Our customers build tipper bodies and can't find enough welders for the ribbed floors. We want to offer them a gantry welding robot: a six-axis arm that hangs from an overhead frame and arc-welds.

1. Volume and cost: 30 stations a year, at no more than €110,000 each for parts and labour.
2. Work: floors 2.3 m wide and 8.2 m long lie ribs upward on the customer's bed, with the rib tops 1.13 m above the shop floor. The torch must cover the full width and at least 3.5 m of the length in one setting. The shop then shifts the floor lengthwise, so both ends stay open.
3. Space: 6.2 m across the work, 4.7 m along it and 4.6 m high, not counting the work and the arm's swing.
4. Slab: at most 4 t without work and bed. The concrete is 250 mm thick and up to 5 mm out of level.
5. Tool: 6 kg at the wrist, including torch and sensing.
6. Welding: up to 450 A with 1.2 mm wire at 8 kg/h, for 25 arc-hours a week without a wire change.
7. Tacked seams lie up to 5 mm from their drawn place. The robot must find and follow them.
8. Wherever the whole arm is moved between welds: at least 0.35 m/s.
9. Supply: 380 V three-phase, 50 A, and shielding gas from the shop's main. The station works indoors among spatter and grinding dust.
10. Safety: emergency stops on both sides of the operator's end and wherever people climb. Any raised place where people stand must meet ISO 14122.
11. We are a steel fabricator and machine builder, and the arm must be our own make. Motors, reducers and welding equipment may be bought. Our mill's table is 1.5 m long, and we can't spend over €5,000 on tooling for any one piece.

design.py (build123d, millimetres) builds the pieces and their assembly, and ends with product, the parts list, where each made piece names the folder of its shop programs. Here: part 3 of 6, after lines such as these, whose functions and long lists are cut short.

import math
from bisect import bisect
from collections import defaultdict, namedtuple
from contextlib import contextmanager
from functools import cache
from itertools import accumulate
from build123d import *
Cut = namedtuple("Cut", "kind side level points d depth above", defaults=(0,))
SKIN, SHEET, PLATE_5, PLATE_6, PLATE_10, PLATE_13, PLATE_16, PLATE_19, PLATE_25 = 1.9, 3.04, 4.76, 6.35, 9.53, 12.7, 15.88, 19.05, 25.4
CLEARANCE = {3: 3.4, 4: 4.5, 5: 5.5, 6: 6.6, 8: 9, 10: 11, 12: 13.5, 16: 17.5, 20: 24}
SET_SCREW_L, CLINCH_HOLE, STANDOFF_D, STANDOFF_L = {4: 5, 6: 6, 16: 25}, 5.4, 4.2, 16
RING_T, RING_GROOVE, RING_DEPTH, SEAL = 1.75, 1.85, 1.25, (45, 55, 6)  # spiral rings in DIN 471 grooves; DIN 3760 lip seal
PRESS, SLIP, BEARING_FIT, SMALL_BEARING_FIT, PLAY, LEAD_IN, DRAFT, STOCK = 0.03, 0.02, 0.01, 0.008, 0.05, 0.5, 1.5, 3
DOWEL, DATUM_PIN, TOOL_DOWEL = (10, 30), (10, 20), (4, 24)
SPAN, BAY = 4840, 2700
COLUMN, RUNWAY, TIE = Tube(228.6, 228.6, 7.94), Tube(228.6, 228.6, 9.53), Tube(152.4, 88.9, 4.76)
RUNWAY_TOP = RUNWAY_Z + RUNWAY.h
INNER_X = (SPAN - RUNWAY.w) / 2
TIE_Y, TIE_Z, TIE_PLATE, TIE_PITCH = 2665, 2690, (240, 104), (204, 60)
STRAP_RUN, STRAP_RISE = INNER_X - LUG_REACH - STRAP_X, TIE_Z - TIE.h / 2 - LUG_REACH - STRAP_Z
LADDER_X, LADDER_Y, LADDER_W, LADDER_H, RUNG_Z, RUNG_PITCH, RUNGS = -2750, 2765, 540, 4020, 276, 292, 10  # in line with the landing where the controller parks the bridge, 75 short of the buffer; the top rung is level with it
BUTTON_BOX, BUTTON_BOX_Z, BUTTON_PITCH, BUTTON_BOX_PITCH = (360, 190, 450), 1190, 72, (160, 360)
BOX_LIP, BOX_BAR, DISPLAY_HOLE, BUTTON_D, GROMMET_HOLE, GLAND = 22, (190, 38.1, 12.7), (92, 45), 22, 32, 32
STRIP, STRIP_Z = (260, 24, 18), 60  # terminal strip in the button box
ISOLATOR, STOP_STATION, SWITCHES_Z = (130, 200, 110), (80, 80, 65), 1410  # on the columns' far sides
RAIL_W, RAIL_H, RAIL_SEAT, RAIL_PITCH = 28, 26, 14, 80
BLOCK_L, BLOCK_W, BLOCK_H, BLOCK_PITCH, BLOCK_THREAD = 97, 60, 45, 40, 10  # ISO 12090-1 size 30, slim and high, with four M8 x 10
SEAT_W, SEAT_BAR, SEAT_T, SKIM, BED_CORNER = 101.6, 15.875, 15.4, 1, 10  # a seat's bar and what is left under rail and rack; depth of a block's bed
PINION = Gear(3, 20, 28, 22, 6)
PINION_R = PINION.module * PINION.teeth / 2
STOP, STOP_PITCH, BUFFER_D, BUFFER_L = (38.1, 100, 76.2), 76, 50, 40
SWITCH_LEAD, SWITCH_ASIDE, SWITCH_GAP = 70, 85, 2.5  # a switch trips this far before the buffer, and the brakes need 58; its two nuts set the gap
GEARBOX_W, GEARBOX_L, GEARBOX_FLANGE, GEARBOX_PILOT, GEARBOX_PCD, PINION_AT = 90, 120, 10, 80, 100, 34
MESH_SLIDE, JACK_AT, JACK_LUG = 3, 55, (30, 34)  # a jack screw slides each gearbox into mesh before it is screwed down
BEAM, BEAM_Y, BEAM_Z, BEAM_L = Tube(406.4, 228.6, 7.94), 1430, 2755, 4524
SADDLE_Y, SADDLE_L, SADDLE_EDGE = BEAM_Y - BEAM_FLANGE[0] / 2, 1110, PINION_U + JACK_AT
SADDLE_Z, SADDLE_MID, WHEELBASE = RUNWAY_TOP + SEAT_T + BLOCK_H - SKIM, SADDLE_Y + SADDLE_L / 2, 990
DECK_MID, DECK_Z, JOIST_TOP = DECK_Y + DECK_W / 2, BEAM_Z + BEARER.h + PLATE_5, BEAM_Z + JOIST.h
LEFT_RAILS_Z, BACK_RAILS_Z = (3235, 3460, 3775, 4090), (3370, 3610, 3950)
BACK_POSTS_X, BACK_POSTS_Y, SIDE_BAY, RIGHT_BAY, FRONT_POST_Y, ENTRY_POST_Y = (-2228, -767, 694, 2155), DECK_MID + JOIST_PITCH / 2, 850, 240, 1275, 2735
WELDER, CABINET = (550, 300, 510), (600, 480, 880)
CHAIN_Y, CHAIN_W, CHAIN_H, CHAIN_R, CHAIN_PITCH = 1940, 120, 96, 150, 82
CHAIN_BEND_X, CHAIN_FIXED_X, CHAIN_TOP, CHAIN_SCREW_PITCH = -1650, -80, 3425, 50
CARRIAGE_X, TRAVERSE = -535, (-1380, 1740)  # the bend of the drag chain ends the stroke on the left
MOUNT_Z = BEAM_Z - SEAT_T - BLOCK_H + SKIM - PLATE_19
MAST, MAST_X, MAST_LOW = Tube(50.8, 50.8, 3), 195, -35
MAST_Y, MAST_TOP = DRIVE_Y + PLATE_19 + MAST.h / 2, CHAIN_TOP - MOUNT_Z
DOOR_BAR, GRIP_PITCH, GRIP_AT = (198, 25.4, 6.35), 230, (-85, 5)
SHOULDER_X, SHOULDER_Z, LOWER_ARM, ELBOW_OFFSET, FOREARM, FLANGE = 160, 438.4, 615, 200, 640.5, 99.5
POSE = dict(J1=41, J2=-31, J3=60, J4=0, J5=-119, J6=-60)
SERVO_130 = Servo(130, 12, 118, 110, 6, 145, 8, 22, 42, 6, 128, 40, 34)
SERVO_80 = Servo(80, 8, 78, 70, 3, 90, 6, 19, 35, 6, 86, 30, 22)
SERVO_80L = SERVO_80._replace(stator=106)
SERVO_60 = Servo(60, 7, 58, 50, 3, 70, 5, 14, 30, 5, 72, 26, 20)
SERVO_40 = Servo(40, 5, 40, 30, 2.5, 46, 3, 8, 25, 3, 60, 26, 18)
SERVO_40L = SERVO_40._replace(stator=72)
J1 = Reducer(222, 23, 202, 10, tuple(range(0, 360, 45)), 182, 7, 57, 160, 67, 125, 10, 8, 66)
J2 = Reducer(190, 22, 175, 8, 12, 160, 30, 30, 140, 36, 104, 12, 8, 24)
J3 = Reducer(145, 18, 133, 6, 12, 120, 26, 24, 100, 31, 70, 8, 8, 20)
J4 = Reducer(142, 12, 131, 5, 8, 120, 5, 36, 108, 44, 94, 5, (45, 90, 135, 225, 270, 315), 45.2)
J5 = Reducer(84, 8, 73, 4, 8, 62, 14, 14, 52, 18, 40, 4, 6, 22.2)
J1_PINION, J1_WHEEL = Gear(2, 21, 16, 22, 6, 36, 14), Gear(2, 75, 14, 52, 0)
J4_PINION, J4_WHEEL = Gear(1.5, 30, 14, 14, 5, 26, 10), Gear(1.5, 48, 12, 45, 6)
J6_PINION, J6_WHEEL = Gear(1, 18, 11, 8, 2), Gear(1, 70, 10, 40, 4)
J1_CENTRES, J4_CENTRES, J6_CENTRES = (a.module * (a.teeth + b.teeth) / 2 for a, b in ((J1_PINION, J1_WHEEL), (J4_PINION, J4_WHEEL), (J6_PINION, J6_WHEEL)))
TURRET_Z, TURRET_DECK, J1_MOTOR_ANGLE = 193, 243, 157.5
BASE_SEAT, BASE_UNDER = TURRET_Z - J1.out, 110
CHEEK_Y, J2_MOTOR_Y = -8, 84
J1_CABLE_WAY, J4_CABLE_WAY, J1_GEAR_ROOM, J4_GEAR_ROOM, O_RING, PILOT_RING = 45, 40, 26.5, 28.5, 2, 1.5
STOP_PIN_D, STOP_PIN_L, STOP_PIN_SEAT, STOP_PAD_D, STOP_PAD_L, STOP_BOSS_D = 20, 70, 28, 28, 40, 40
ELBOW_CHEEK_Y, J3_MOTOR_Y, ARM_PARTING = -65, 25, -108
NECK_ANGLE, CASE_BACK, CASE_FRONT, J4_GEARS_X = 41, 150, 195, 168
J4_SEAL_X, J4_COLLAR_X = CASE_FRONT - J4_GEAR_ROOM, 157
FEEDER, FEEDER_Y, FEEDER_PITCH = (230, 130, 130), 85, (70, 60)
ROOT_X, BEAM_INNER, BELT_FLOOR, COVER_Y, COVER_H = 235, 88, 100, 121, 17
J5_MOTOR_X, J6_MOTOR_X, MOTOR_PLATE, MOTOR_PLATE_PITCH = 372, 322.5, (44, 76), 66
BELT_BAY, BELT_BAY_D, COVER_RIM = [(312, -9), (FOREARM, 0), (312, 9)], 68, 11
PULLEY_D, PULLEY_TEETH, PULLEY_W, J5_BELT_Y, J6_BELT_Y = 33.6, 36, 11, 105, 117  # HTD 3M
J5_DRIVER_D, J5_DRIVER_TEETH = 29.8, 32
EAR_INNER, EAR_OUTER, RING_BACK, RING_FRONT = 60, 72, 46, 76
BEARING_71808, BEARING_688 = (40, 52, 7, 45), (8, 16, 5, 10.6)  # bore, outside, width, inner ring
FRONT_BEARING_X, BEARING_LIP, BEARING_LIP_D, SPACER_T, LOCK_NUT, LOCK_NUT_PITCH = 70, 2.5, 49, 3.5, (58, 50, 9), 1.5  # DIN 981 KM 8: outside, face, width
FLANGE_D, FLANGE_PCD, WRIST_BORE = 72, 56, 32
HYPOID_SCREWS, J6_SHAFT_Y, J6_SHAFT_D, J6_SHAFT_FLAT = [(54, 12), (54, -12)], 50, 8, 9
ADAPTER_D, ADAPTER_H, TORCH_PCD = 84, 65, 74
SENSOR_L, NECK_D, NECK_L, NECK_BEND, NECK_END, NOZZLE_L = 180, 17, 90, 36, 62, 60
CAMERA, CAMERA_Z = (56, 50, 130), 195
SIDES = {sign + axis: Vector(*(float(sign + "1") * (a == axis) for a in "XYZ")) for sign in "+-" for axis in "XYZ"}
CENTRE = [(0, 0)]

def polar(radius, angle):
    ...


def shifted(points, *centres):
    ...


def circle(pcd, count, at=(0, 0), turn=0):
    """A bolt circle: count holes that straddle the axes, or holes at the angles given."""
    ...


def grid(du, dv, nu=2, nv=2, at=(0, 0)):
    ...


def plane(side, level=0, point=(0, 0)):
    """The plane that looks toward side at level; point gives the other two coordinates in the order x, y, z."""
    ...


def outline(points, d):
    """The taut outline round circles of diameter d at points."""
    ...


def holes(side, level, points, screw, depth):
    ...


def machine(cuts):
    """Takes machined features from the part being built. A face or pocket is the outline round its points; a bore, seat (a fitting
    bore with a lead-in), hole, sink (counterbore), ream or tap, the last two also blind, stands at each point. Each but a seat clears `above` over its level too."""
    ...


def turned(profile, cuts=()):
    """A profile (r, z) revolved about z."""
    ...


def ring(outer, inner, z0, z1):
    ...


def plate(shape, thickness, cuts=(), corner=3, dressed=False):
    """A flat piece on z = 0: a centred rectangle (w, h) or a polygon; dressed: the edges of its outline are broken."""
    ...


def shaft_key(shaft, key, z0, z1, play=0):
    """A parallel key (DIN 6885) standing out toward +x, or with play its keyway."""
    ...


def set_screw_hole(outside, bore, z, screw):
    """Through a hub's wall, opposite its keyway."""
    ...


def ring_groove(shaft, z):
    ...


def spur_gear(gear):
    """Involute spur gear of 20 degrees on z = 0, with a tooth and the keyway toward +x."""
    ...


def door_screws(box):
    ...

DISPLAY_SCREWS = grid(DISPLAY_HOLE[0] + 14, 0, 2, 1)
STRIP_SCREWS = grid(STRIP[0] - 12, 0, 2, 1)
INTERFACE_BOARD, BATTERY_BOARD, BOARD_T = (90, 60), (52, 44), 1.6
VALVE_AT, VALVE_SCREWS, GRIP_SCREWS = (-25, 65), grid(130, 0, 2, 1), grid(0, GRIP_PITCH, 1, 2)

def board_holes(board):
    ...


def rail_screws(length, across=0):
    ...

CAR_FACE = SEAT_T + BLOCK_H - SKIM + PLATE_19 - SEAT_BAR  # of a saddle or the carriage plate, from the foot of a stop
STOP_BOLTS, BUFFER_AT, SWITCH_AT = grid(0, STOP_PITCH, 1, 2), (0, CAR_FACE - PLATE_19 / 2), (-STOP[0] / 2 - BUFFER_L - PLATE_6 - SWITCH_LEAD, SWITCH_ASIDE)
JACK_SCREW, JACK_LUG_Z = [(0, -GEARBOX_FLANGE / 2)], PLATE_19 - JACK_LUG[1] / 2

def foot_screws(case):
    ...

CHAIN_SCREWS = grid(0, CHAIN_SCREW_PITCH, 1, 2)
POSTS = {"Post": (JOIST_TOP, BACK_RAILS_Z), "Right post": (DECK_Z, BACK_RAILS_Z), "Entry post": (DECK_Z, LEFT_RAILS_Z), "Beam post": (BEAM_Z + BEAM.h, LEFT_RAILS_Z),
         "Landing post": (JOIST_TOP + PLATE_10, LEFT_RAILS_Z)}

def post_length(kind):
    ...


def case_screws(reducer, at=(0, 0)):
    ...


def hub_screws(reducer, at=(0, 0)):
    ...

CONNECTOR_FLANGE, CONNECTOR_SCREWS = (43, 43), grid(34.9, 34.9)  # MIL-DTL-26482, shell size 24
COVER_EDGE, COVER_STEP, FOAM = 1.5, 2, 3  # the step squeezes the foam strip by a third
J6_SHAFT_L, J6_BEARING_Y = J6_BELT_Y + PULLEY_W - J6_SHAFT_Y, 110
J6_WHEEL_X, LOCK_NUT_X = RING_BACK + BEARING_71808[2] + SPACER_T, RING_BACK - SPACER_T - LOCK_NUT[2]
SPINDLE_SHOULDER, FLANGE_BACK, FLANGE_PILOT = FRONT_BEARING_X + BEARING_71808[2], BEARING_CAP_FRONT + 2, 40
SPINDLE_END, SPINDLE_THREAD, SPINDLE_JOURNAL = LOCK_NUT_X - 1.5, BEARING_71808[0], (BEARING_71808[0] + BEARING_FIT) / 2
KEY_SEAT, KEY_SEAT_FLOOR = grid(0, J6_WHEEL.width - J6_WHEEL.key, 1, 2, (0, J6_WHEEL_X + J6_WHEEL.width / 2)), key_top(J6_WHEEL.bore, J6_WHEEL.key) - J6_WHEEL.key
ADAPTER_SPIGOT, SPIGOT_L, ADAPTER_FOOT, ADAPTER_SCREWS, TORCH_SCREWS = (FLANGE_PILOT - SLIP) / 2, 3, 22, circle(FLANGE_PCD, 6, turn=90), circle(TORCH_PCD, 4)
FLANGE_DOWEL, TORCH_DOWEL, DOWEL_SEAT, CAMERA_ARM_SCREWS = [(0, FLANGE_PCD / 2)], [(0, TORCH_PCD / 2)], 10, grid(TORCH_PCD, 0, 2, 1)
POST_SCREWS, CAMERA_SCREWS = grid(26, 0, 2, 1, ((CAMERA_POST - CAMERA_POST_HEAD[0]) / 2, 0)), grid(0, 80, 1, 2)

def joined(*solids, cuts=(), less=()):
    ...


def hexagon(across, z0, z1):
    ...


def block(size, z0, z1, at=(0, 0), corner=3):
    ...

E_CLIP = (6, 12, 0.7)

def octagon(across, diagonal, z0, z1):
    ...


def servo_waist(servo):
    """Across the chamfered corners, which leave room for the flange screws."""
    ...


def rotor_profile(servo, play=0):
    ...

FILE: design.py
def servo_brake(servo):
    return joined(octagon(servo.body - 2, servo_waist(servo) - 2, -servo.stator - servo.brake, -servo.stator), less=[turned(rotor_profile(servo, PLAY))])


def servo_encoder(servo):
    r, z = 0.45 * servo.body, -servo.stator - servo.brake
    return joined(turned([(0, z - servo.encoder), (r - 4, z - servo.encoder), (r - 1, z - servo.encoder + 3), (r, z), (0, z)]), less=[turned(rotor_profile(servo, PLAY))])


CARRIER_END = PINION_AT + PINION.width - 0.5
CARRIER_CUTS = [Cut("tap", "+Z", CARRIER_END, CENTRE, 8, 19)]  # DIN 332 centre thread
GEARBOX_CUTS = [Cut("seat", "-Z", -GEARBOX_L, CENTRE, SERVO_80.pilot, 4), Cut("bore", "-Z", -GEARBOX_L, CENTRE, 36.1, 50),
                Cut("tap", "-Z", -GEARBOX_L, circle(SERVO_80.pcd, 4, turn=45), 6, 14),
                *[Cut("pocket", "+Z", 0, grid(0, MESH_SLIDE, 1, 2, p), CLEARANCE[6], GEARBOX_FLANGE) for p in circle(GEARBOX_PCD, 4)]]


def carrier_profile(play=0):
    shaft, tip = (PINION.bore - SLIP) / 2 + play, CARRIER_END
    return [(0, -70 - play), (32 + play, -70 - play), (32 + play, -30 + play), (shaft + 3, -30 + play), (shaft + 3, PINION_AT), (shaft, PINION_AT), (shaft, tip - 0.5), (shaft - 0.5, tip), (0, tip)]


def make_gearbox():
    return joined(block((GEARBOX_W, GEARBOX_W), -GEARBOX_FLANGE, 0, corner=8), ring(82, 0, -GEARBOX_L, 0), ring(GEARBOX_PILOT - PLAY, 0, 0, 12),
                  Rot(0, 0, 45) * block((80, 80), -GEARBOX_L, 20 - GEARBOX_L, corner=8), less=[turned(carrier_profile(PLAY))], cuts=GEARBOX_CUTS)


def make_gearbox_carrier():
    return joined(turned(carrier_profile()), shaft_key(PINION.bore, PINION.key, PINION_AT + 1, PINION_AT + PINION.width - 1), less=[ring(16.2, 0, -70, -44)], cuts=CARRIER_CUTS)


def keyed_bore(shaft, key, z0, z1):
    return [ring(shaft, 0, z0, z1), shaft_key(shaft, key, z0, z1, 0.2)]


def sun_cuts(servo):
    return [set_screw_hole(servo.shaft + 14, servo.shaft, servo.reach / 2, 6)]


def input_gear(servo, stem, tip):
    """A reducer's sun gear, keyed on its motor's shaft; drawn from the motor's flange, without its teeth"""
    return joined(ring(servo.shaft + 14, 0, servo.spigot + 2, servo.reach + 5), ring(stem, 0, servo.reach, tip), less=keyed_bore(servo.shaft, servo.key, 0, servo.reach), cuts=sun_cuts(servo))


def make_gearbox_sun():
    return input_gear(SERVO_80L, 16, GEARBOX_L - 45)


def make_j1_input_gear():
    return spur_gear(J1_PINION)


def make_j2_input_gear():
    return input_gear(SERVO_130, J2.bore - 0.2, J2_MOTOR_Y - CHEEK_Y)


def make_j3_input_gear():
    return input_gear(SERVO_80, J3.bore - 0.2, J3_MOTOR_Y - ELBOW_CHEEK_Y)


def hub_profile(reducer, play=0):
    """The output of a reducer, with the collar of its main bearing."""
    r, collar = (reducer.hub - PLAY) / 2 + play, reducer.hub / 2 + 2 + play
    back = 2 - reducer.spigot - play
    return [(reducer.bore / 2, back), (r, back), (r, 1 - play), (collar, 1 - play), (collar, reducer.plate - 1 + play), (r, reducer.plate - 1 + play),
            (r, reducer.out - 0.5), (r - 0.5, reducer.out), (reducer.bore / 2, reducer.out)]


def hub_cuts(reducer):
    return [Cut("tap", "+Z", reducer.out, hub_screws(reducer), reducer.hub_screw, 2 * reducer.hub_screw)]


def reducer_case(reducer):
    """The ring that is bolted down on z = 0; the output stands toward +z."""
    return joined(ring(reducer.flange, reducer.hub, 0, reducer.plate), ring(reducer.body - PLAY, reducer.bore, -reducer.spigot, reducer.top),
                  less=[turned(hub_profile(reducer, PLAY)), ring(reducer.body, reducer.body - 1.5 * O_RING, -3.9, -1.1)],
                  cuts=[holes("+Z", reducer.plate, case_screws(reducer), reducer.screw, reducer.plate)])


def reducer_hub(reducer):
    return turned(hub_profile(reducer), hub_cuts(reducer))


J1_GEARS_Z = TURRET_Z + J1.spigot + 3


def make_j1_centre_gear():
    return joined(Pos(0, 0, 1) * spur_gear(J1_WHEEL), ring(J1.bore - 0.1, J1_WHEEL.bore + 2, BASE_SEAT + 2 - J1_GEARS_Z, 1), ring(J1.bore + 14, J1_WHEEL.bore + 2, PLAY - 3, TURRET_Z + J1_GEAR_ROOM - J1_GEARS_Z - 0.1))


J4_WHEEL_END = ROOT_X - J4_GEARS_X - 1

def make_j4_wave_generator():
    shoulder, end = J4_WHEEL_END - J4_WHEEL.width, ROOT_X - J4_SEAL_X + SEAL[2]
    return joined(ring(J4_WHEEL.bore - SLIP, 0, -J4.spigot + 1, end), shaft_key(J4_WHEEL.bore, J4_WHEEL.key, shoulder, J4_WHEEL_END),
                  ring(52, 0, J4.out + PLAY, shoulder), less=[ring(35, 0, -J4.spigot, end), ring_groove(J4_WHEEL.bore, J4_WHEEL_END)])


J5_INPUT_D, J5_INPUT_END = 22, J6_BEARING_Y + BEARING_688[2]


def make_j5_wave_generator():
    """Drawn along the forearm's y."""
    end = J5_INPUT_END
    return joined(ring(J5_INPUT_D - SLIP, 0, BEAM_INNER - J5.out + 2, end), shaft_key(J5_INPUT_D, 3, J5_BELT_Y, end), ring(27, 0, BEAM_INNER + J5.spigot + PLAY, J5_BELT_Y),
                  less=[ring(14, 0, 0, end), ring(BEARING_688[1] - SMALL_BEARING_FIT, 0, J6_BEARING_Y, end)])


def pulley_cuts(shaft, d=PULLEY_D):
    return [set_screw_hole(d, shaft, PULLEY_W / 2, 4)]


def pulley(shaft, bore, hub=0, hub_l=0, d=PULLEY_D):
    """A flanged pulley, with a set screw sunk between its teeth; drawn at the root of the belt, without the teeth"""
    r = d / 2
    boss_below = [(0, -hub_l), (hub / 2, -hub_l), (hub / 2, 0)] if hub else [(0, 0)]
    rim = [(r + 2.5, 0), (r + 2.5, 0.9), (r, 0.9), (r, PULLEY_W - 0.9), (r + 2.5, PULLEY_W - 0.9), (r + 2.5, PULLEY_W)]
    return joined(turned([*boss_below, *rim, (0, PULLEY_W)]), less=bore, cuts=pulley_cuts(shaft, d))


def d_bore(z0, z1):
    return [ring(J6_SHAFT_D + SLIP, 0, z0, z1) - block((4, 10), z0, z1, (-J6_SHAFT_D / 2 - 1 - SLIP, 0), corner=0)]


def belt(centres, driver_d=PULLEY_D):
    wrap = math.degrees(math.acos((driver_d - PULLEY_D) / (2 * centres)))
    with BuildPart() as part:
        with BuildSketch():
            for back, mode in ((2, Mode.ADD), (0, Mode.SUBTRACT)):
                driver = [polar(driver_d / 2 + back, a) for a in (wrap, 180, -wrap)]
                driven = shifted([polar(PULLEY_D / 2 + back, a) for a in (-wrap, 0, wrap)], (centres, 0))
                with BuildLine():
                    for arc, then in ((driver, driven), (driven, driver)):
                        ThreePointArc(*arc)
                        Line(arc[-1], then[0])
                make_face(mode=mode)
        extrude(amount=PULLEY_W - 2, dir=(0, 0, 1))
    return part.part


def make_j5_belt():
    return belt(FOREARM - J5_MOTOR_X, J5_DRIVER_D)


def make_j6_belt():
    return belt(FOREARM - J6_MOTOR_X)


def make_j5_motor_pulley():
    return pulley(SERVO_40.shaft, keyed_bore(SERVO_40.shaft, SERVO_40.key, 0, PULLEY_W), d=J5_DRIVER_D)


def make_j6_motor_pulley():
    return pulley(SERVO_40.shaft, keyed_bore(SERVO_40.shaft, SERVO_40.key, J5_BELT_Y - J6_BELT_Y, PULLEY_W), 16, J6_BELT_Y - J5_BELT_Y)


def make_j5_pulley():
    """Its lip keeps the outer ring of the J6 shaft's bearing in."""
    return pulley(J5_INPUT_D, [*keyed_bore(J5_INPUT_D, 3, 0, J5_INPUT_END - J5_BELT_Y), ring(14, 0, 0, PULLEY_W)])


def make_j6_pulley():
    """Its hub keeps the bearing's inner ring against the shaft's shoulder."""
    return pulley(J6_SHAFT_D - 2, [*d_bore(0, PULLEY_W), ring(J6_SHAFT_D + SLIP, 0, J5_INPUT_END - J6_BELT_Y, 0)], 10.4, J6_BELT_Y - J5_INPUT_END)


def make_shaft_seal():
    bore, outside, width = SEAL[0] / 2, SEAL[1] / 2 + 0.01, SEAL[2]
    return turned([(outside - 1.5, 0), (outside, 0), (outside, width), (bore + 1, width), (bore, 2), (bore + 2, 1), (bore + 2.5, width - 1.5), (outside - 1.5, width - 1.5)])


def make_cover_seal():
    """Stuck in the step of the belt cover; drawn unsqueezed."""
    with BuildPart() as part:
        extrude(outline(BELT_BAY, BELT_BAY_D + 2 * COVER_STEP), FOAM, dir=(0, 0, -1))
        extrude(outline(BELT_BAY, BELT_BAY_D + 2 * (COVER_STEP - FOAM)), FOAM, dir=(0, 0, -1), mode=Mode.SUBTRACT)
    return part.part


def make_shim_ring():
    return ring(44.5, BEARING_71808[0] + 0.1, 0, SPACER_T)


def make_lock_nut():
    outside, face, width = LOCK_NUT
    nut_ring = turned([(SPINDLE_THREAD / 2, 0), (outside / 2, 0), (outside / 2, width - 2.3), (face / 2, width), (SPINDLE_THREAD / 2, width)])
    return joined(nut_ring, less=[Rot(0, 0, turn) * block((5, 6), 0, width, (outside / 2, 0), corner=0) for turn in range(0, 360, 90)])


def make_cable_bush():
    return turned([(14, -2), (19, -2), (19, 0), ((WRIST_BORE - PLAY) / 2, 0), ((WRIST_BORE - PLAY) / 2, 50), (14, 50)])


def inner_ring(bearing):
    bore, _, width, race = bearing
    return ring(race, bore, 0, width)


def outer_ring(bearing):
    """Balls and seals are drawn with it"""
    _, outside, width, race = bearing
    return ring(outside, race + 0.1, 0, width)


HYPOID_CUTS = [Cut("tap", "+X", RING_BACK, HYPOID_SCREWS, 4, 8), Cut("bore", "+X", RING_BACK + 6, [(J6_CENTRES, 0)], 12.1, RING_BACK - 1), Cut("bore", "+Y", EAR_INNER, CENTRE, 12.1, 22)]


def make_hypoid_gearbox():
    """Drawn in its place on the wrist; its two shafts are drawn along z."""
    return joined(plane("+X", 0, (J6_CENTRES, 0)) * joined(block((29.5, 32), -16, RING_BACK, (0.75, 0)), turned([(0, 0), (11 - PLAY / 2, 0), (11 - PLAY / 2, RING_BACK + 5), (10, RING_BACK + 6), (0, RING_BACK + 6)])), cuts=HYPOID_CUTS)


def make_hypoid_input():
    return joined(ring(12, 0, EAR_INNER - 22 + PLAY, J6_SHAFT_Y + J6_SHAFT_FLAT), less=d_bore(J6_SHAFT_Y, EAR_INNER))


J6_PINION_X = J6_WHEEL_X - 0.5


def make_hypoid_output():
    end = J6_PINION_X + J6_PINION.width
    return joined(ring(12, 0, 7 + PLAY, J6_PINION_X), ring(J6_PINION.bore - SLIP, 0, J6_PINION_X, end + 2), shaft_key(J6_PINION.bore, J6_PINION.key, J6_PINION_X + 1, end - 1),
                  less=[ring(E_CLIP[1], E_CLIP[0], end, end + E_CLIP[2] + PLAY)])


def make_spindle_key():
    with BuildPart() as part:
        extrude(outline(KEY_SEAT, J6_WHEEL.key), J6_WHEEL.key)
    return part.part


def make_shock_sensor():
    bellows = [(r, 96 + 5 * k) for k, r in enumerate((26, 29, 25, 28, 24, 27, 23))]
    return turned([(13, 4), (FLANGE_PILOT / 2, 4), (FLANGE_PILOT / 2, 0), (ADAPTER_D / 2, 0), (ADAPTER_D / 2, 6), (32, 6), (32, 90), *bellows, (23, 158), (18, 162), (17, SENSOR_L), (NECK_D / 2, SENSOR_L),
                   (NECK_D / 2, SENSOR_L - 30), (3, SENSOR_L - 30), (3, 30), (13, 30)], [holes("+Z", 6, TORCH_SCREWS, 4, 6), Cut("ream", "+Z", 6, TORCH_DOWEL, TOOL_DOWEL[0], 6)])


NECK_TIP = Pos(0, 0, NECK_L) * Rot(0, -NECK_BEND, 0) * Pos(0, 0, NECK_END)


def make_torch_neck():
    with BuildPart() as part:
        with BuildLine() as path:
            FilletPolyline((0, 0, -30), (0, 0, NECK_L), NECK_TIP.position, radius=70)
        with BuildSketch(Plane.XY.offset(-30)):
            Circle(NECK_D / 2)
            Circle(3, mode=Mode.SUBTRACT)
        sweep(path=path.line)
    return part.part


def make_contact_tip():
    """Diffuser and tip."""
    return turned([(0.7, NOZZLE_L), (2, NOZZLE_L), (4, NOZZLE_L - 10), (5, 0), (3, 0), (3, -8), (2, -8), (2, 20), (0.7, 22)], [Cut("hole", "+X", 6, [(0, 14)], 3, 12)])


def make_gas_nozzle():
    return turned([(NECK_D / 2, -16), (11, -16), (11, NOZZLE_L - 20), (8.5, NOZZLE_L), (7, NOZZLE_L), (7.5, 0), (NECK_D / 2, 0)])


CAMERA_CUTS = [Cut("tap", "+X", CAMERA[0] / 2, CAMERA_SCREWS, 5, 10), Cut("bore", "+Z", CAMERA[2] / 2, grid(26, 0, 2, 1), 18, 3), Cut("bore", "+Y", CAMERA[1] / 2, grid(0, 45, 1, 3), 6, 1),
               Cut("bore", "-Y", -CAMERA[1] / 2, grid(0, 45, 1, 3), 6, 1)]


def make_seam_camera():
    return joined(block(CAMERA[:2], -CAMERA[2] / 2, CAMERA[2] / 2, corner=4), ring(14, 0, -CAMERA[2] / 2 - 18, 0), cuts=CAMERA_CUTS)


FEEDER_MID, FEEDER_OUTLET, FEEDER_INLET = 54, (0, 82, -70), (-76, -20, -75)
FEEDER_CUTS = [Cut("tap", "+Z", 0, grid(*FEEDER_PITCH), 6, 13)]


def make_wire_feeder():
    """The drive in its case, with the torch socket at the side, the inlet at the back, a window over the rolls and the knob that sets their pressure."""
    x, y, z = FEEDER_OUTLET
    with BuildPart() as part:
        with Locations((FEEDER_MID, 0, -FEEDER[2] / 2)):
            Box(*FEEDER)
        chamfer(part.edges().filter_by(Axis.Y).group_by(Axis.Z)[0], 30)
        fillet(part.edges(), 7)
        add([plane("+X", x, (y, z)) * block((40, 34), -35, 0), plane("-X", FEEDER_INLET[0], FEEDER_INLET[1:]) * ring(40, 0, -20, 0),
             plane("-Z", -FEEDER[2], (FEEDER_MID + 30, 30)) * ring(30, 0, -1, 18)])
        machine([*FEEDER_CUTS, Cut("pocket", "+Y", FEEDER[1] / 2, grid(120, 20, at=(FEEDER_MID, -85)), 16, 2)])
    return part.part


STUD_THREAD, STUD_H = 8, 12


def make_earth_stud():
    """With its toothed washer, ring lug and nut."""
    return joined(ring(5, 0, -STUD_THREAD, STUD_H), ring(10, 0, 0, 2), hexagon(8, 2, 6.5))


def make_grommet():
    r = GROMMET_HOLE / 2
    return turned([(12, -2), (r + 0.7, -2), (r + 0.7, 0), (r, 0), (r, SKIN), (r + 4, SKIN), (r + 2, SKIN + 4), (12, SKIN + 4)])


GLAND_THREAD = 10


def make_cable_gland():
    return joined(ring(GLAND, 0, -GLAND_THREAD, 12), hexagon(36, 0, 5), hexagon(36, 9, 22), turned([(0, 22), (17.5, 22), (14, 30), (0, 30)]), less=[ring(25, 0, -GLAND_THREAD, 30)])


def make_gland_nut():
    return joined(hexagon(41, 0, 7), less=[ring(GLAND, 0, 0, 7)])


CLIP_H, CLIP_THREAD = 58, 12


def make_harness_clamp():
    """A rubber-lined clamp on a stem; the harness passes along y."""
    return joined(ring(8, 0, -CLIP_THREAD, CLIP_H - 17), hexagon(13, 0, 6.5), plane("+Y", -10, (0, CLIP_H)) * ring(40, 32, 0, 20), *[block((12, 20), CLIP_H - 3, CLIP_H + 3, (x, 0), corner=2) for x in (-24, 24)])


SMALL_CLIP_H, SMALL_CLIP_THREAD = 14, 7


def make_cable_clip():
    """The same for one thin cable."""
    return joined(ring(4, 0, -SMALL_CLIP_THREAD, SMALL_CLIP_H - 4.5), hexagon(7, 0, 4), plane("+Y", -5, (0, SMALL_CLIP_H)) * ring(12, 6.5, 0, 10))


CLAMP_MID, CLAMP_WAY = 66, (92, 26)


def make_cable_clamp():
    """Two padded bars on a welding foot; the cables pass side by side along y."""
    low, high = CLAMP_MID - CLAMP_WAY[0] / 2, CLAMP_MID + CLAMP_WAY[0] / 2
    heads = [plane("+X", 20, (0, z)) * hexagon(10, 0, 4) for z in (low - 8, high + 8)]
    return joined(block((50, 30), 0, 4), block((40, 24), 4, high + 16), *heads, less=[block((CLAMP_WAY[1], 30), low, high, corner=0)])


def make_terminal_strip():
    return joined(block(STRIP[:2], 0, 6), block((STRIP[0] - 26, STRIP[1] - 4), 6, STRIP[2], corner=1), cuts=[holes("+Z", 6, STRIP_SCREWS, 3, 6)])


CONNECTOR_L = 62


def make_base_connector():
    return joined(block(CONNECTOR_FLANGE, 0, 3), turned([(0, -14), (16.5, -14), (16.5, 14), (18.5, 14), (18.5, 34), (16, 36), (14, CONNECTOR_L), (0, CONNECTOR_L)]), cuts=[holes("+Z", 3, CONNECTOR_SCREWS, 3, 3)])


CONTROL_BACK = 45


def control(head, *extra):
    """A 22 mm panel control with its contacts behind the panel; head: its profile in front."""
    return joined(turned([(0, -CONTROL_BACK), (10, -CONTROL_BACK), (10, -14), (BUTTON_D / 2, -14), (BUTTON_D / 2, 0), (15, 0), (14, 8), *head]), *extra)


def make_stop_button():
    return control([(9, 8), (9, 16), (20, 18), (20, 25), (12, 30), (0, 31)])


def make_selector():
    return control([(11, 8), (11, 12), (0, 12)], block((7, 28), 11, 26, corner=2))


def make_key_switch():
    return control([(9, 8), (9, 12), (0, 12)], block((7, 2), 11, 20, corner=0), plane("+Y", -1, (0, 28)) * ring(22, 6, 0, 2))


def wall_bars(case):
    """The heights of the bars that a small enclosure is screwed to."""
    return grid(0, case[1] - BOX_BAR[1], 1, 1 + (case[1] > 100))


def wall_screws(case):
    return shifted(grid(BUTTON_BOX_PITCH[0], 0, 2, 1), *wall_bars(case))


def enclosure(case, *extra, less=()):
    """A switch's enclosure with its lid, on fixing straps."""
    straps = [block((BOX_BAR[0] - 6, 26), 0, 3, at) for at in wall_bars(case)]
    return joined(block((case[0] - 2, case[1] - 2), 0, case[2] - 20, corner=7), block(case[:2], case[2] - 20, case[2], corner=8), *straps, *extra, less=less, cuts=[holes("+Z", 3, wall_screws(case), 8, 3)])


def switch_handle():
    """A rotary handle with the eye for a padlock."""
    return joined(ring(64, 0, -1, 12), block((14, 70), 11, 36), cuts=[Cut("hole", "+X", 7, [(22, 24)], 8, 14)])


def make_isolator():
    return enclosure(ISOLATOR, Pos(0, 0, ISOLATOR[2]) * switch_handle())


def make_stop_station():
    return enclosure(STOP_STATION, less=[ring(BUTTON_D, 0, STOP_STATION[2] - CONTROL_BACK - 2, STOP_STATION[2])])


def make_lamp():
    return control([(12, 14), (7, 17), (0, 18)])


def make_control_nut():
    return joined(hexagon(27, 0, 6), less=[ring(BUTTON_D, 0, 0, 6)])


def make_display():
    return joined(block((DISPLAY_HOLE[0] + 26, 60), 0, 6), block((DISPLAY_HOLE[0] - 1, DISPLAY_HOLE[1] - 1), -CONTROL_BACK, 0),
                  cuts=[holes("+Z", 6, DISPLAY_SCREWS, 3, 6)], less=[block((70, 36), 4, 6, (-10, 0))])


VALVE_CUTS = [Cut("tap", "-Z", 0, VALVE_SCREWS, 5, 12)]


def make_gas_valve():
    """Valve block with its gauge, and the filter bowl and flow tube that hang from it."""
    return joined(block((180, 85), 0, 50, corner=6), Pos(0, -5) * ring(40, 0, 0, 66), plane("-Y", -30, (0, 27)) * turned([(0, 0), (24, 0), (24, 140), (10, 160), (0, 160)]),
                  plane("-Y", -30, (-55, 27)) * ring(24, 0, 0, 150), plane("-Y", -30, (55, 27)) * ring(22, 0, 0, 45), cuts=VALVE_CUTS)


GRIP_CUTS = [Cut("tap", "-Z", 0, GRIP_SCREWS, 5, 12)]


def make_box_grip():
    return joined(block((20, GRIP_PITCH + 24), 24, 40, corner=6), *[block((20, 24), 0, 24, p, corner=6) for p in GRIP_SCREWS], cuts=GRIP_CUTS)


RATCHET_RIVETS = grid(0, 20, 1, 2, (55, 0))
SPOOL_AT, SPOOL_D = (75, 30), 38


def make_strap():
    length = math.hypot(STRAP_RUN, STRAP_RISE)
    ends = [Pos(x, 0) * Rot(0, 0, turn) * plate([(-20, -14), (80, -28), (80, 28), (-20, 14)], 5) for x, turn in ((0, 0), (length, 180))]
    return joined(*ends, block((length - 150, 52), 1, 4, (length / 2, 0), corner=0), cuts=[holes("+Z", 5, [(0, 0), (length, 0)], 10, 5), Cut("hole", "+Z", 5, RATCHET_RIVETS, 6, 5)])


def make_strap_ratchet():
    cheeks = [plane("-Y", y) * plate([(35, 5), (190, 5), (190, 20), (100, 55), (35, 45)], 4) for y in (-36, 40)]
    rivets = [Pos(*p) * turned([(0, -2), (5, -2), (5, 0), (3, 0), (3, 6), (0, 6)]) for p in RATCHET_RIVETS]
    return joined(block((155, 80), 5, 9, (112.5, 0)), *cheeks, *rivets, plane("+Y", 0, SPOOL_AT) * ring(SPOOL_D, 0, -38, 38), plane("+Y", 0, (178, 15)) * ring(10, 0, -38, 38))


def make_strap_tail():
    """The spare end of the right strap, folded along its length: a turn round the ratchet's spool, from which it hangs plumb."""
    plumb = 90 + math.degrees(math.atan2(STRAP_RISE, STRAP_RUN))
    return joined(plane("+Y", 0, SPOOL_AT) * ring(SPOOL_D + 3, SPOOL_D, -26, 26), block((38, 22), 9, 10.5, (SPOOL_AT[0] - 16, 0), corner=0),
                  Pos(45, 0) * Rot(0, 0, plumb) * block((300, 22), 9, 15, (146, 0), corner=0))


def cased(case, *extra, less=()):
    """Equipment in a steel case, on two foot rails."""
    feet = [block((case[0] + 64, 36), 0, 5, (0, y)) for y in (case[1] / 2 - 30, 30 - case[1] / 2)]
    return joined(block(case[:2], 5, case[2], corner=10), *feet, *extra, less=less, cuts=[holes("+Z", 5, foot_screws(case), 8, 5)])


def make_welder():
    posts = [block((24, 24), 20, WELDER[2], p) for p in grid(WELDER[0] - 10, WELDER[1] - 10)]
    return cased(WELDER, block((WELDER[0] + 14, WELDER[1] + 14), WELDER[2] - 10, WELDER[2] + 6), *posts,
                 less=[block((200, 8), z, z + 8, (120, -WELDER[1] / 2), corner=0) for z in range(80, 240, 20)])


def make_cabinet():
    """Its door, with a stop button, faces the walkway; the main switch is in the left wall."""
    door = CABINET[1] / 2
    return cased(CABINET, block((CABINET[0] - 30, 24), 25, CABINET[2] - 15, (0, door)), block((20, 20), 380, 500, (40 - CABINET[0] / 2, door + 18)),
                 plane("+Y", door + 12, (-180, CABINET[2] - 90)) * make_stop_button(), plane("-X", -CABINET[0] / 2, (-150, 490)) * switch_handle(),
                 less=[block((220, 8), z, z + 8, (100, door + 12), corner=0) for z in range(70, 200, 20)])


DRUM_R, DRUM_H, DRUM_HOOD, BOOSTER = 255, 720, 110, (110, 80, 130)


def make_wire_drum():
    r = DRUM_R
    return turned([(0, 0), (r + 5, 0), (r + 5, 20), (r, 24), (r, DRUM_H - 28), (r + 6, DRUM_H - 24), (r + 6, DRUM_H), (r - 6, DRUM_H), (r - 6, 300), (150, 300), (150, 12), (0, 12)])


def make_drum_hood():
    return turned([(DRUM_R + 6.5, 0), (DRUM_R + 6.5, -20), (DRUM_R + 9, -20), (DRUM_R + 9, 14), (20, DRUM_HOOD - 15), (20, DRUM_HOOD), (0, DRUM_HOOD), (0, DRUM_HOOD - 18), (18, DRUM_HOOD - 18), (DRUM_R, 11), (DRUM_R, 0)])


def make_wire_booster():
    """Two rolls that push the wire into its conduit with a set force; screwed on the neck of the hood."""
    return joined(block(BOOSTER[:2], 0, BOOSTER[2] - 20, corner=8), ring(50, 0, -12, 0), ring(22, 0, 0, BOOSTER[2]), plane("+Y", 0, (20, 55)) * ring(60, 0, 0, 130), less=[ring(40, 0, -12, 0)])


def make_entry_gate():
    """Drawn closed; its leaf overlaps the inner face of the latch post, so that it opens only toward the deck."""
    half, low, high = (ENTRY_POST_Y - FRONT_POST_Y - SIDE_BAY) / 2, LEFT_RAILS_Z[0], LEFT_RAILS_Z[-1]
    bars = [block((2 * half, 25), 3, 23, (0, z), corner=0) for z in LEFT_RAILS_Z]
    ends = [block((25, high - low), 3, 23, (x, (low + high) / 2), corner=0) for x in (25 - half, half - 25)]
    return joined(*bars, *ends, *[block((20, 50), 0, 23, (half, z), corner=0) for z in (low, high)])


CHAIN_END_T, CHAIN_SLOPES = 10, (15, 10)
CHAIN_LOW, CHAIN_HIGH = DECK_Z + SKIN + CHAIN_H / 2, CHAIN_TOP - CHAIN_END_T - CHAIN_H / 2
CHAIN_END_CUTS = [Cut("tap", "+Z", CHAIN_END_T, CHAIN_SCREWS, 8, CHAIN_END_T)]


def make_drag_chain():
    """Two bands of links with their pins and cross bars; x and z are the product's."""
    half, (steep, gentle) = CHAIN_W / 2, CHAIN_SLOPES
    with BuildLine() as path:
        run = Line((CHAIN_FIXED_X + 30, CHAIN_LOW), (CHAIN_BEND_X, CHAIN_LOW))
        bend = JernArc(run @ 1, run % 1, CHAIN_R, steep - 180)
        slope = PolarLine(bend @ 1, 420, steep)
        rest = PolarLine(slope @ 1, (CHAIN_HIGH - (slope @ 1).Y) / math.sin(math.radians(gentle)), gentle)
        Line(rest @ 1, (CARRIAGE_X + 30, CHAIN_HIGH))
    wire = path.wire()
    count = round(wire.length / CHAIN_PITCH)
    pins = [wire.position_at(k / count) for k in range(count + 1)]
    links = [Location((a + b) / 2, (0, 0, math.degrees(math.atan2((b - a).Y, (b - a).X)))) for a, b in zip(pins, pins[1:])]
    with BuildSketch() as band:
        with Locations(*links):
            SlotCenterToCenter(CHAIN_PITCH / 2, CHAIN_H - 0.2)
    pin, bar = ring(28, 0, -1.5, 1.5), block((26, 5), 12 - half, half - 12, corner=0)
    with BuildPart() as part:
        for side in (-1, 1):
            extrude(Plane.XZ.offset(side * (half - 8) - 6) * band.sketch, 12, dir=(0, -1, 0))
        add([Plane.XZ * Pos(p.X, p.Y, side * (half - 1.5)) * pin for p in pins for side in (-1, 1)])
        add([Plane.XZ * link * Pos(0, side * (CHAIN_H / 2 - 6)) * bar for link in links[1:-1] for side in (-1, 1)])
        add(block((50, CHAIN_W - 10), DECK_Z + SKIN, DECK_Z + SKIN + CHAIN_END_T, (CHAIN_FIXED_X, 0)))
        machine([holes("+Z", DECK_Z + SKIN + CHAIN_END_T, shifted(CHAIN_SCREWS, (CHAIN_FIXED_X, 0)), 8, CHAIN_END_T)])
    return part.part


def make_drag_chain_end():
    return plate((60, CHAIN_W), CHAIN_END_T, CHAIN_END_CUTS)


WORK_Y, WORK_TOP, WORK_RIB, BED_TOP, BED_Y = (-3610, 4600), 1125, 80, 560, (-1760, 3870)
MAIN_RIBS_Y, RIB_X = range(-2020, 3100, 1650), 690


def make_workpiece():
    """The floor of a tipper body, ribs upward."""
    floor, length = WORK_TOP - WORK_RIB, WORK_Y[1] - WORK_Y[0]
    rib = [(WORK_Y[0], floor), (WORK_Y[1], floor), (WORK_Y[1] - 50, WORK_TOP), (WORK_Y[0] + 50, WORK_TOP)]
    half = [(1072, BED_TOP), (1080, BED_TOP), (1080, 730), (795, floor)]
    shell = [*half, *[(-x, z) for x, z in half[::-1]], (-1072, 727), (-792, floor - 8), (792, floor - 8), (1072, 727)]
    fin = [(855, 975), (1076, 728), (1076, 640), (1140, 640), *shifted([polar(240, a) for a in range(0, 91, 15)], (900, 735))]
    knee = [(790, floor), (1076, 728), (1076, 620), (1150, 620), (1150, 830), (1000, floor)]
    mirrored = lambda points: [points, [(-x, z) for x, z in points[::-1]]]
    return joined(plane("-Y", WORK_Y[1]) * plate(shell, length, corner=0),
                  *[plane("+X", x - 95) * plate(rib, 190, corner=0) for x in (-RIB_X, 0, RIB_X)],
                  *[block((2040, 440), floor, WORK_TOP, (0, y), corner=0) for y in MAIN_RIBS_Y],
                  *[block((2 * RIB_X, 300), floor, WORK_TOP, (0, y), corner=0) for y in range(MAIN_RIBS_Y[0] - 825, WORK_Y[1], MAIN_RIBS_Y.step)],
                  *[plane("-Y", y + d) * plate(p, 12, corner=0) for y in MAIN_RIBS_Y for d in (-1030, -620, 450) for p in mirrored(fin)],
                  *[plane("-Y", y + d) * plate(p, 12, corner=0) for y in MAIN_RIBS_Y for d in (-200, 210) for p in mirrored(knee)])


def make_work_bed():
    length, middle = BED_Y[1] - BED_Y[0], sum(BED_Y) / 2
    return joined(*[block((440, length), 0, BED_TOP, (x, middle), corner=0) for x in (-1260, 1260)], *[block((2200, 300), 0, BED_TOP - 100, (0, y), corner=0) for y in (BED_Y[0] + 300, middle, BED_Y[1] - 300)])


# ---------------------------------------------------------------- where each copy sits, in the order of assembly
PLACES, BODIES, JOINS, JOINTS, COUPLES, DRIVES, ORDER = defaultdict(list), defaultdict(list), [], [], [], [], [[]]
UP, DOWN, RIGHT, BACK = SIDES["+Z"], SIDES["-Z"], SIDES["+X"], SIDES["+Y"]
STAND, FLIP, ACROSS = Rot(0, -90, 0), Rot(180, 0, 0), Rot(0, 0, 90)

CARRIAGE = Pos(CARRIAGE_X, BEAM_Y, MOUNT_Z)
LINK = {"carriage": CARRIAGE * FLIP}
LINK["turret"] = LINK["carriage"] * Rot(0, 0, POSE["J1"])
LINK["lower arm"] = LINK["turret"] * Pos(SHOULDER_X, 0, SHOULDER_Z) * Rot(0, POSE["J2"], 0)
LINK["elbow"] = LINK["lower arm"] * Pos(0, 0, LOWER_ARM) * Rot(0, POSE["J3"], 0)
LINK["forearm"] = LINK["elbow"] * Pos(0, 0, ELBOW_OFFSET) * Rot(POSE["J4"], 0, 0)
LINK["wrist"] = LINK["forearm"] * Pos(FOREARM, 0, 0) * Rot(0, POSE["J5"], 0)
LINK["torch"] = LINK["wrist"] * Rot(POSE["J6"], 0, 0)


def on(side, level=0, point=(0, 0)):
    return plane(side, level, point).location


def toward(place, side="+Z"):
    return (place * Pos(SIDES[side])).position - place.position


def listed(vector):
    return [round(c, 4) for c in vector]


def copy_of(piece, body, place):
    PLACES[piece].append(place)
    BODIES[body].append(name := f"{piece}-{len(PLACES[piece])}")
    return name


def step(names, way, travel, **more):
    ORDER[-1].append({"put": names, "from": listed(way), "travel": travel, **more})


def put(piece, body, place, way=None, travel=120, **joins):
    """One copy, which comes from `way` (its own z if not given); weld=, press= and so on name what it is joined to."""
    name = copy_of(piece, body, place)
    step([name], toward(place) if way is None else way, travel)
    JOINS.extend([name, other, kind] for kind, others in joins.items() for other in ([others] if isinstance(others, str) else others))
    return name


def unit(parts, way, travel=150):
    """The parts (piece, body, place) of one bought unit, which go in together."""
    names = [copy_of(*part) for part in parts]
    step(names, way, travel)
    return names


def several(piece, body, frame, side, level, points, travel=40, singly=False, brought=()):
    """Copies at points of a face; brought: the further moves of their way in, outward."""
    names = [copy_of(piece, body, frame * on(side, level, p)) for p in points]
    for batch in [[name] for name in names] if singly else [names]:
        if brought:
            ORDER[-1].append({"put": batch, "path": [listed(toward(frame, side) * travel), *map(listed, brought)]})
        else:
            step(batch, toward(frame, side), travel)


def screws(d, length, *where, **how):
    """Every screw and nut on what moves is set with medium thread locker"""
    several(f"Screw M{d}x{length}", *where, length + 2, **how)


def screwed_hub(piece, body, place, cuts, tip):
    """A keyed hub that slips on, and the set screw that holds it; tip: where that bears, from the axis."""
    name, (hole,) = put(piece, body, place, travel=45), cuts
    several(f"Set screw M{hole.d}x{SET_SCREW_L[hole.d]}", body, place, hole.side, -tip - SET_SCREW_L[hole.d], hole.points, 16)
    return name


def stretched(bore, cord, body, place):
    ORDER[-1].append({"put": [copy_of(f"O-ring {bore:g}x{cord:g}", body, place)], "in_place": "opened"})  # an O-ring is stretched over its spigot


def grease_plug(body, frame, side, level, points):
    several("Sealing ring", body, frame, side, level, points)
    screws(6, 10, body, frame, side, level + sum(SIDES[side]), points)


def stop_pins(body, frame, side, level, points, housing):
    for seat in (frame * on(side, level, p) for p in points):
        pin = put("Stop pin", body, seat * Pos(0, 0, -STOP_PIN_SEAT), travel=35, press=housing)
        put("Stop pad", body, seat * Pos(0, 0, 1), travel=45, glue=pin)


@contextmanager
def group(name, way, travel):
    ORDER.append([])
    yield
    steps = ORDER.pop()
    ORDER[-1].append({"group": name, "steps": steps})
    step(["@" + name], way, travel)


def hinge(name, carrier, moves, place, side="+Z", **more):
    JOINTS.append({"name": name, "type": "hinge", "on": carrier, "moves": moves, "at": listed(place.position), "axis": listed(toward(place, side)), **more})


def spinner(name, carrier, place, drive, ratio, between, **more):
    """A shaft that turns about the z of its place and follows another joint."""
    hinge(name, carrier, name, place)
    COUPLES.append({"follows": name, "drive": drive, "ratio": ratio, "between": between, **more})


SERVOS = {"1500 W": SERVO_130, "1000 W": SERVO_80L, "750 W": SERVO_80, "400 W": SERVO_60, "150 W": SERVO_40L, "100 W": SERVO_40}


def servo(power, body, rotor, place, turn=0):
    parts = [(f"{part} {power}", body, place) for part in ("Stator", "Brake", "Encoder")]
    return unit([parts[0], (f"Rotor {power}", rotor, place * Rot(0, 0, turn)), *parts[1:]], -toward(place))[:2]


def servo_screws(power, body, place, length):
    size = SERVOS[power]
    screws(size.screw, length, body, place, "-Z", -size.plate, circle(size.pcd, 4), singly=True)


def steel_box(name, size, body, place, glands, fit_out=lambda shell: None):
    """A folded shell with clinched nuts, welded ends and cable glands (side, level of the wall's inner face, point); gives the names of the ends."""
    shell = put(name, body, place)
    for p in door_screws(size):
        put("Clinch nut", body, place * on("+Y", SKIN - size[1], p), travel=10, press=shell)
    fit_out(shell)
    ends = [put(name + " end", body, place * on(*end), weld=shell) for end in box_ends(size)]
    for seat in (place * on(*gland) for gland in glands):
        put("Cable gland", body, seat * Pos(0, 0, SKIN), travel=20)
        several("Gland nut", body, seat, "-Z", 0, CENTRE, 20)
    return ends


def box_ends(size):
    return [(side, level, (0, -size[1] / 2)) for side, level in (("+Z", size[2] / 2), ("-Z", -size[2] / 2))]


def standoffs(size, body, place, sheet):
    """Pressed through a sheet from its far face, which is z = 0 of place."""
    for p in board_holes(size):
        put("Standoff", body, place * Pos(*p), -toward(place), 20, press=sheet)


def screwed_board(name, size, body, place):
    put(name, body, place * Pos(0, 0, STANDOFF_L))
    screws(3, 6, body, place, "+Z", STANDOFF_L + BOARD_T, board_holes(size))


def datum_pins(body, frame, points, seat):
    pins = [copy_of("Datum pin", body, frame * Pos(*p)) for p in points]
    step(pins, toward(frame), 30)
    JOINS.extend([pin, seat, "press"] for pin in pins)


def locating_pins(body, face, points, seat):
    """A dowel and a diamond pin, pressed half way into a face; the diamond's lands stand across the line between them."""
    (x0, y0), (x1, y1) = points
    line = Rot(0, 0, math.degrees(math.atan2(y1 - y0, x1 - x0)))
    for piece, p in zip(("Dowel", "Diamond pin"), points):
        put(piece, body, face * Pos(*p, -DOWEL[1] / 2) * line, travel=20, press=seat)


def track(frame, rail_piece, rail_length, stops, across, blocks, fixed, moving):
    """A rail with its two blocks, and on the screws `stops` at each end a stop with a buffer and a limit switch."""
    put(rail_piece, fixed, frame * Pos(0, across, SEAT_T))
    screws(8, 25, fixed, frame, "+Z", SEAT_T + RAIL_SEAT, rail_screws(rail_length, across))
    for x in sorted(blocks):
        put("Rail block", moving, frame * Pos(x, across, SEAT_T), toward(frame, "+X"), round(rail_length / 2 - x + BLOCK_L))
    for turn in (0, 180) if stops else ():
        stop = frame * Rot(0, 0, turn) * Pos(stops[-1][0], 0, SEAT_BAR)
        switch = [(SWITCH_AT[0], -SWITCH_ASIDE if turn else SWITCH_ASIDE)]
        put("End stop", fixed, stop)
        put("Buffer", fixed, stop * on("-X", -STOP[0] / 2, BUFFER_AT), travel=25)
        with group(f"limit switch {len(PLACES['End stop'])}", toward(stop), 40):
            put("Switch bracket", fixed, stop * Pos(0, 0, STOP[2] + SHEET / 2) * Rot(turn, 0, 0) * Pos(0, 0, -SHEET / 2))
            several("Limit switch", fixed, stop, "+Z", CAR_FACE + SWITCH_GAP, switch)
            several("Switch nut", fixed, stop, "+Z", STOP[2] + SHEET, switch)
            several("Switch nut", fixed, stop, "-Z", STOP[2], switch)
        screws(10, 90, fixed, stop, "+Z", STOP[2] + SHEET, STOP_BOLTS)


def strikers(body, place, length, across, car):
    for side, level in (("-X", -length / 2), ("+X", length / 2)):
        put("Striker", body, place * on(side, level, (across, PLATE_19 / 2)), weld=car)


def jack_lug(body, place, seat):
    put("Jack lug", body, place * on("-Y", -JACK_AT, (0, JACK_LUG_Z)), weld=seat)

def gearbox_drive(name, joint, ratio, body, place, rack_piece, plug=45):
    """Servo, planetary gearbox and pinion, with the rack toward +y; the pinion is turned into mesh with it."""
    seen = place.inverse() * PLACES[rack_piece][-1]
    facing = -toward(seen, "+Y")
    mesh = Rot(0, 0, math.degrees(math.atan2(facing.Y, facing.X) + seen.position.dot(UP.cross(facing)) / PINION_R))
    motor = place * Pos(0, 0, -GEARBOX_L) * Rot(0, 0, plug)
    with group(name + " gearbox", -toward(place), 100):
        _, carrier = unit([("Gearbox", body, place), ("Gearbox carrier", name + " pinion", place * mesh)], -toward(place))
        pinion = put("Rack pinion", name + " pinion", place * mesh * Pos(0, 0, PINION_AT))
        several("Pinion washer", name + " pinion", place, "+Z", PINION_AT + PINION.width, CENTRE)
        screws(8, 16, name + " pinion", place, "+Z", PINION_AT + PINION.width + SHEET, CENTRE)  # the key takes the torque; the screw is set with thread locker
    several("Nut M6", body, place, "-Y", -JACK_AT - PLATE_10, JACK_SCREW)
    screws(6, 30, body, place, "-Y", -GEARBOX_W / 2 - 30, JACK_SCREW)
    screws(6, 25, body, place, "-Z", -GEARBOX_FLANGE, circle(GEARBOX_PCD, 4), singly=True)
    with group(name + " motor", -toward(place), 100):
        parts = servo("1000 W", body, name + " rotor", motor)
        sun = screwed_hub("Gearbox sun", name + " rotor", motor, sun_cuts(SERVO_80L), (SERVO_80L.shaft - SLIP) / 2)
    servo_screws("1000 W", body, motor, 20)
    spinner(name + " pinion", body, place, joint, ratio, [pinion, f"{rack_piece}-{len(PLACES[rack_piece])}"])
    spinner(name + " rotor", body, motor, name + " pinion", 20, [sun, carrier], unit=True)
    return parts


ROLL = 180 / (math.pi * PINION_R)  # degrees of a pinion for each mm
HANDS = {-1: "left", 1: "right"}
TRACKS = {s: Pos(s * SPAN / 2, BAY / 2, RUNWAY_TOP) * Rot(0, 0, -90 * s) for s in HANDS}
BUTTON_BOX_AT = Pos(-SPAN / 2, -COLUMN.w / 2 - BOX_BAR[2], BUTTON_BOX_Z + BUTTON_BOX[2] / 2)
BUTTON_PANEL = BUTTON_BOX_AT * on("-Y", -BUTTON_BOX[1])
TERMINAL_STRIP = BUTTON_BOX_AT * on("-Y", -SKIN, (0, STRIP_Z))
COLUMN_CLAMPS = [on("-X", -INNER_X - COLUMN.w, (40, z)) for z in (500, 2200)]
RUNWAY_CLAMP = on("-X", -INNER_X - RUNWAY.w, (170, RUNWAY_TOP - 110))
SADDLE_CLAMP = on("-X", -SPAN / 2 - SADDLE_EDGE, (SADDLE_Y + 500, SADDLE_Z + PLATE_19 / 2))
MAST_CLAMP = CARRIAGE * on("+X", MAST_X + MAST.w / 2, (MAST_Y, 280))
LADDER_STAYS_Z = [RUNG_Z + k * RUNG_PITCH for k in (1, 4, 7)]
# By column: the isolator outside the cell, and stop stations on the right side and at the foot of the ladder
COLUMN_SWITCHES = {(-1, 0): (ISOLATOR, on("-X", -INNER_X - COLUMN.w - BOX_BAR[2], (0, SWITCHES_Z))),
                   **{(s, y): (STOP_STATION, on("+Y", y + COLUMN.w / 2 + BOX_BAR[2], (s * SPAN / 2, SWITCHES_Z))) for s, y in ((-1, BAY), (1, 0))}}


def lug(x, z, turn, member):
    place = on("-Y", TIE_Y + PLATE_10 / 2, (x, z)) * Rot(0, 0, turn)
    put("Lug", "frame", place, toward(place, "+X"), weld=member)


def footed_post(kind, at, member, turn=0):
    floor = POSTS[kind][0]
    foot = put("Post foot", "bridge", Pos(*at, floor) * Rot(0, 0, turn), weld=member)
    return put(kind, "bridge", Pos(*at, floor + PLATE_13 + post_length(kind) / 2) * STAND, UP, weld=foot)
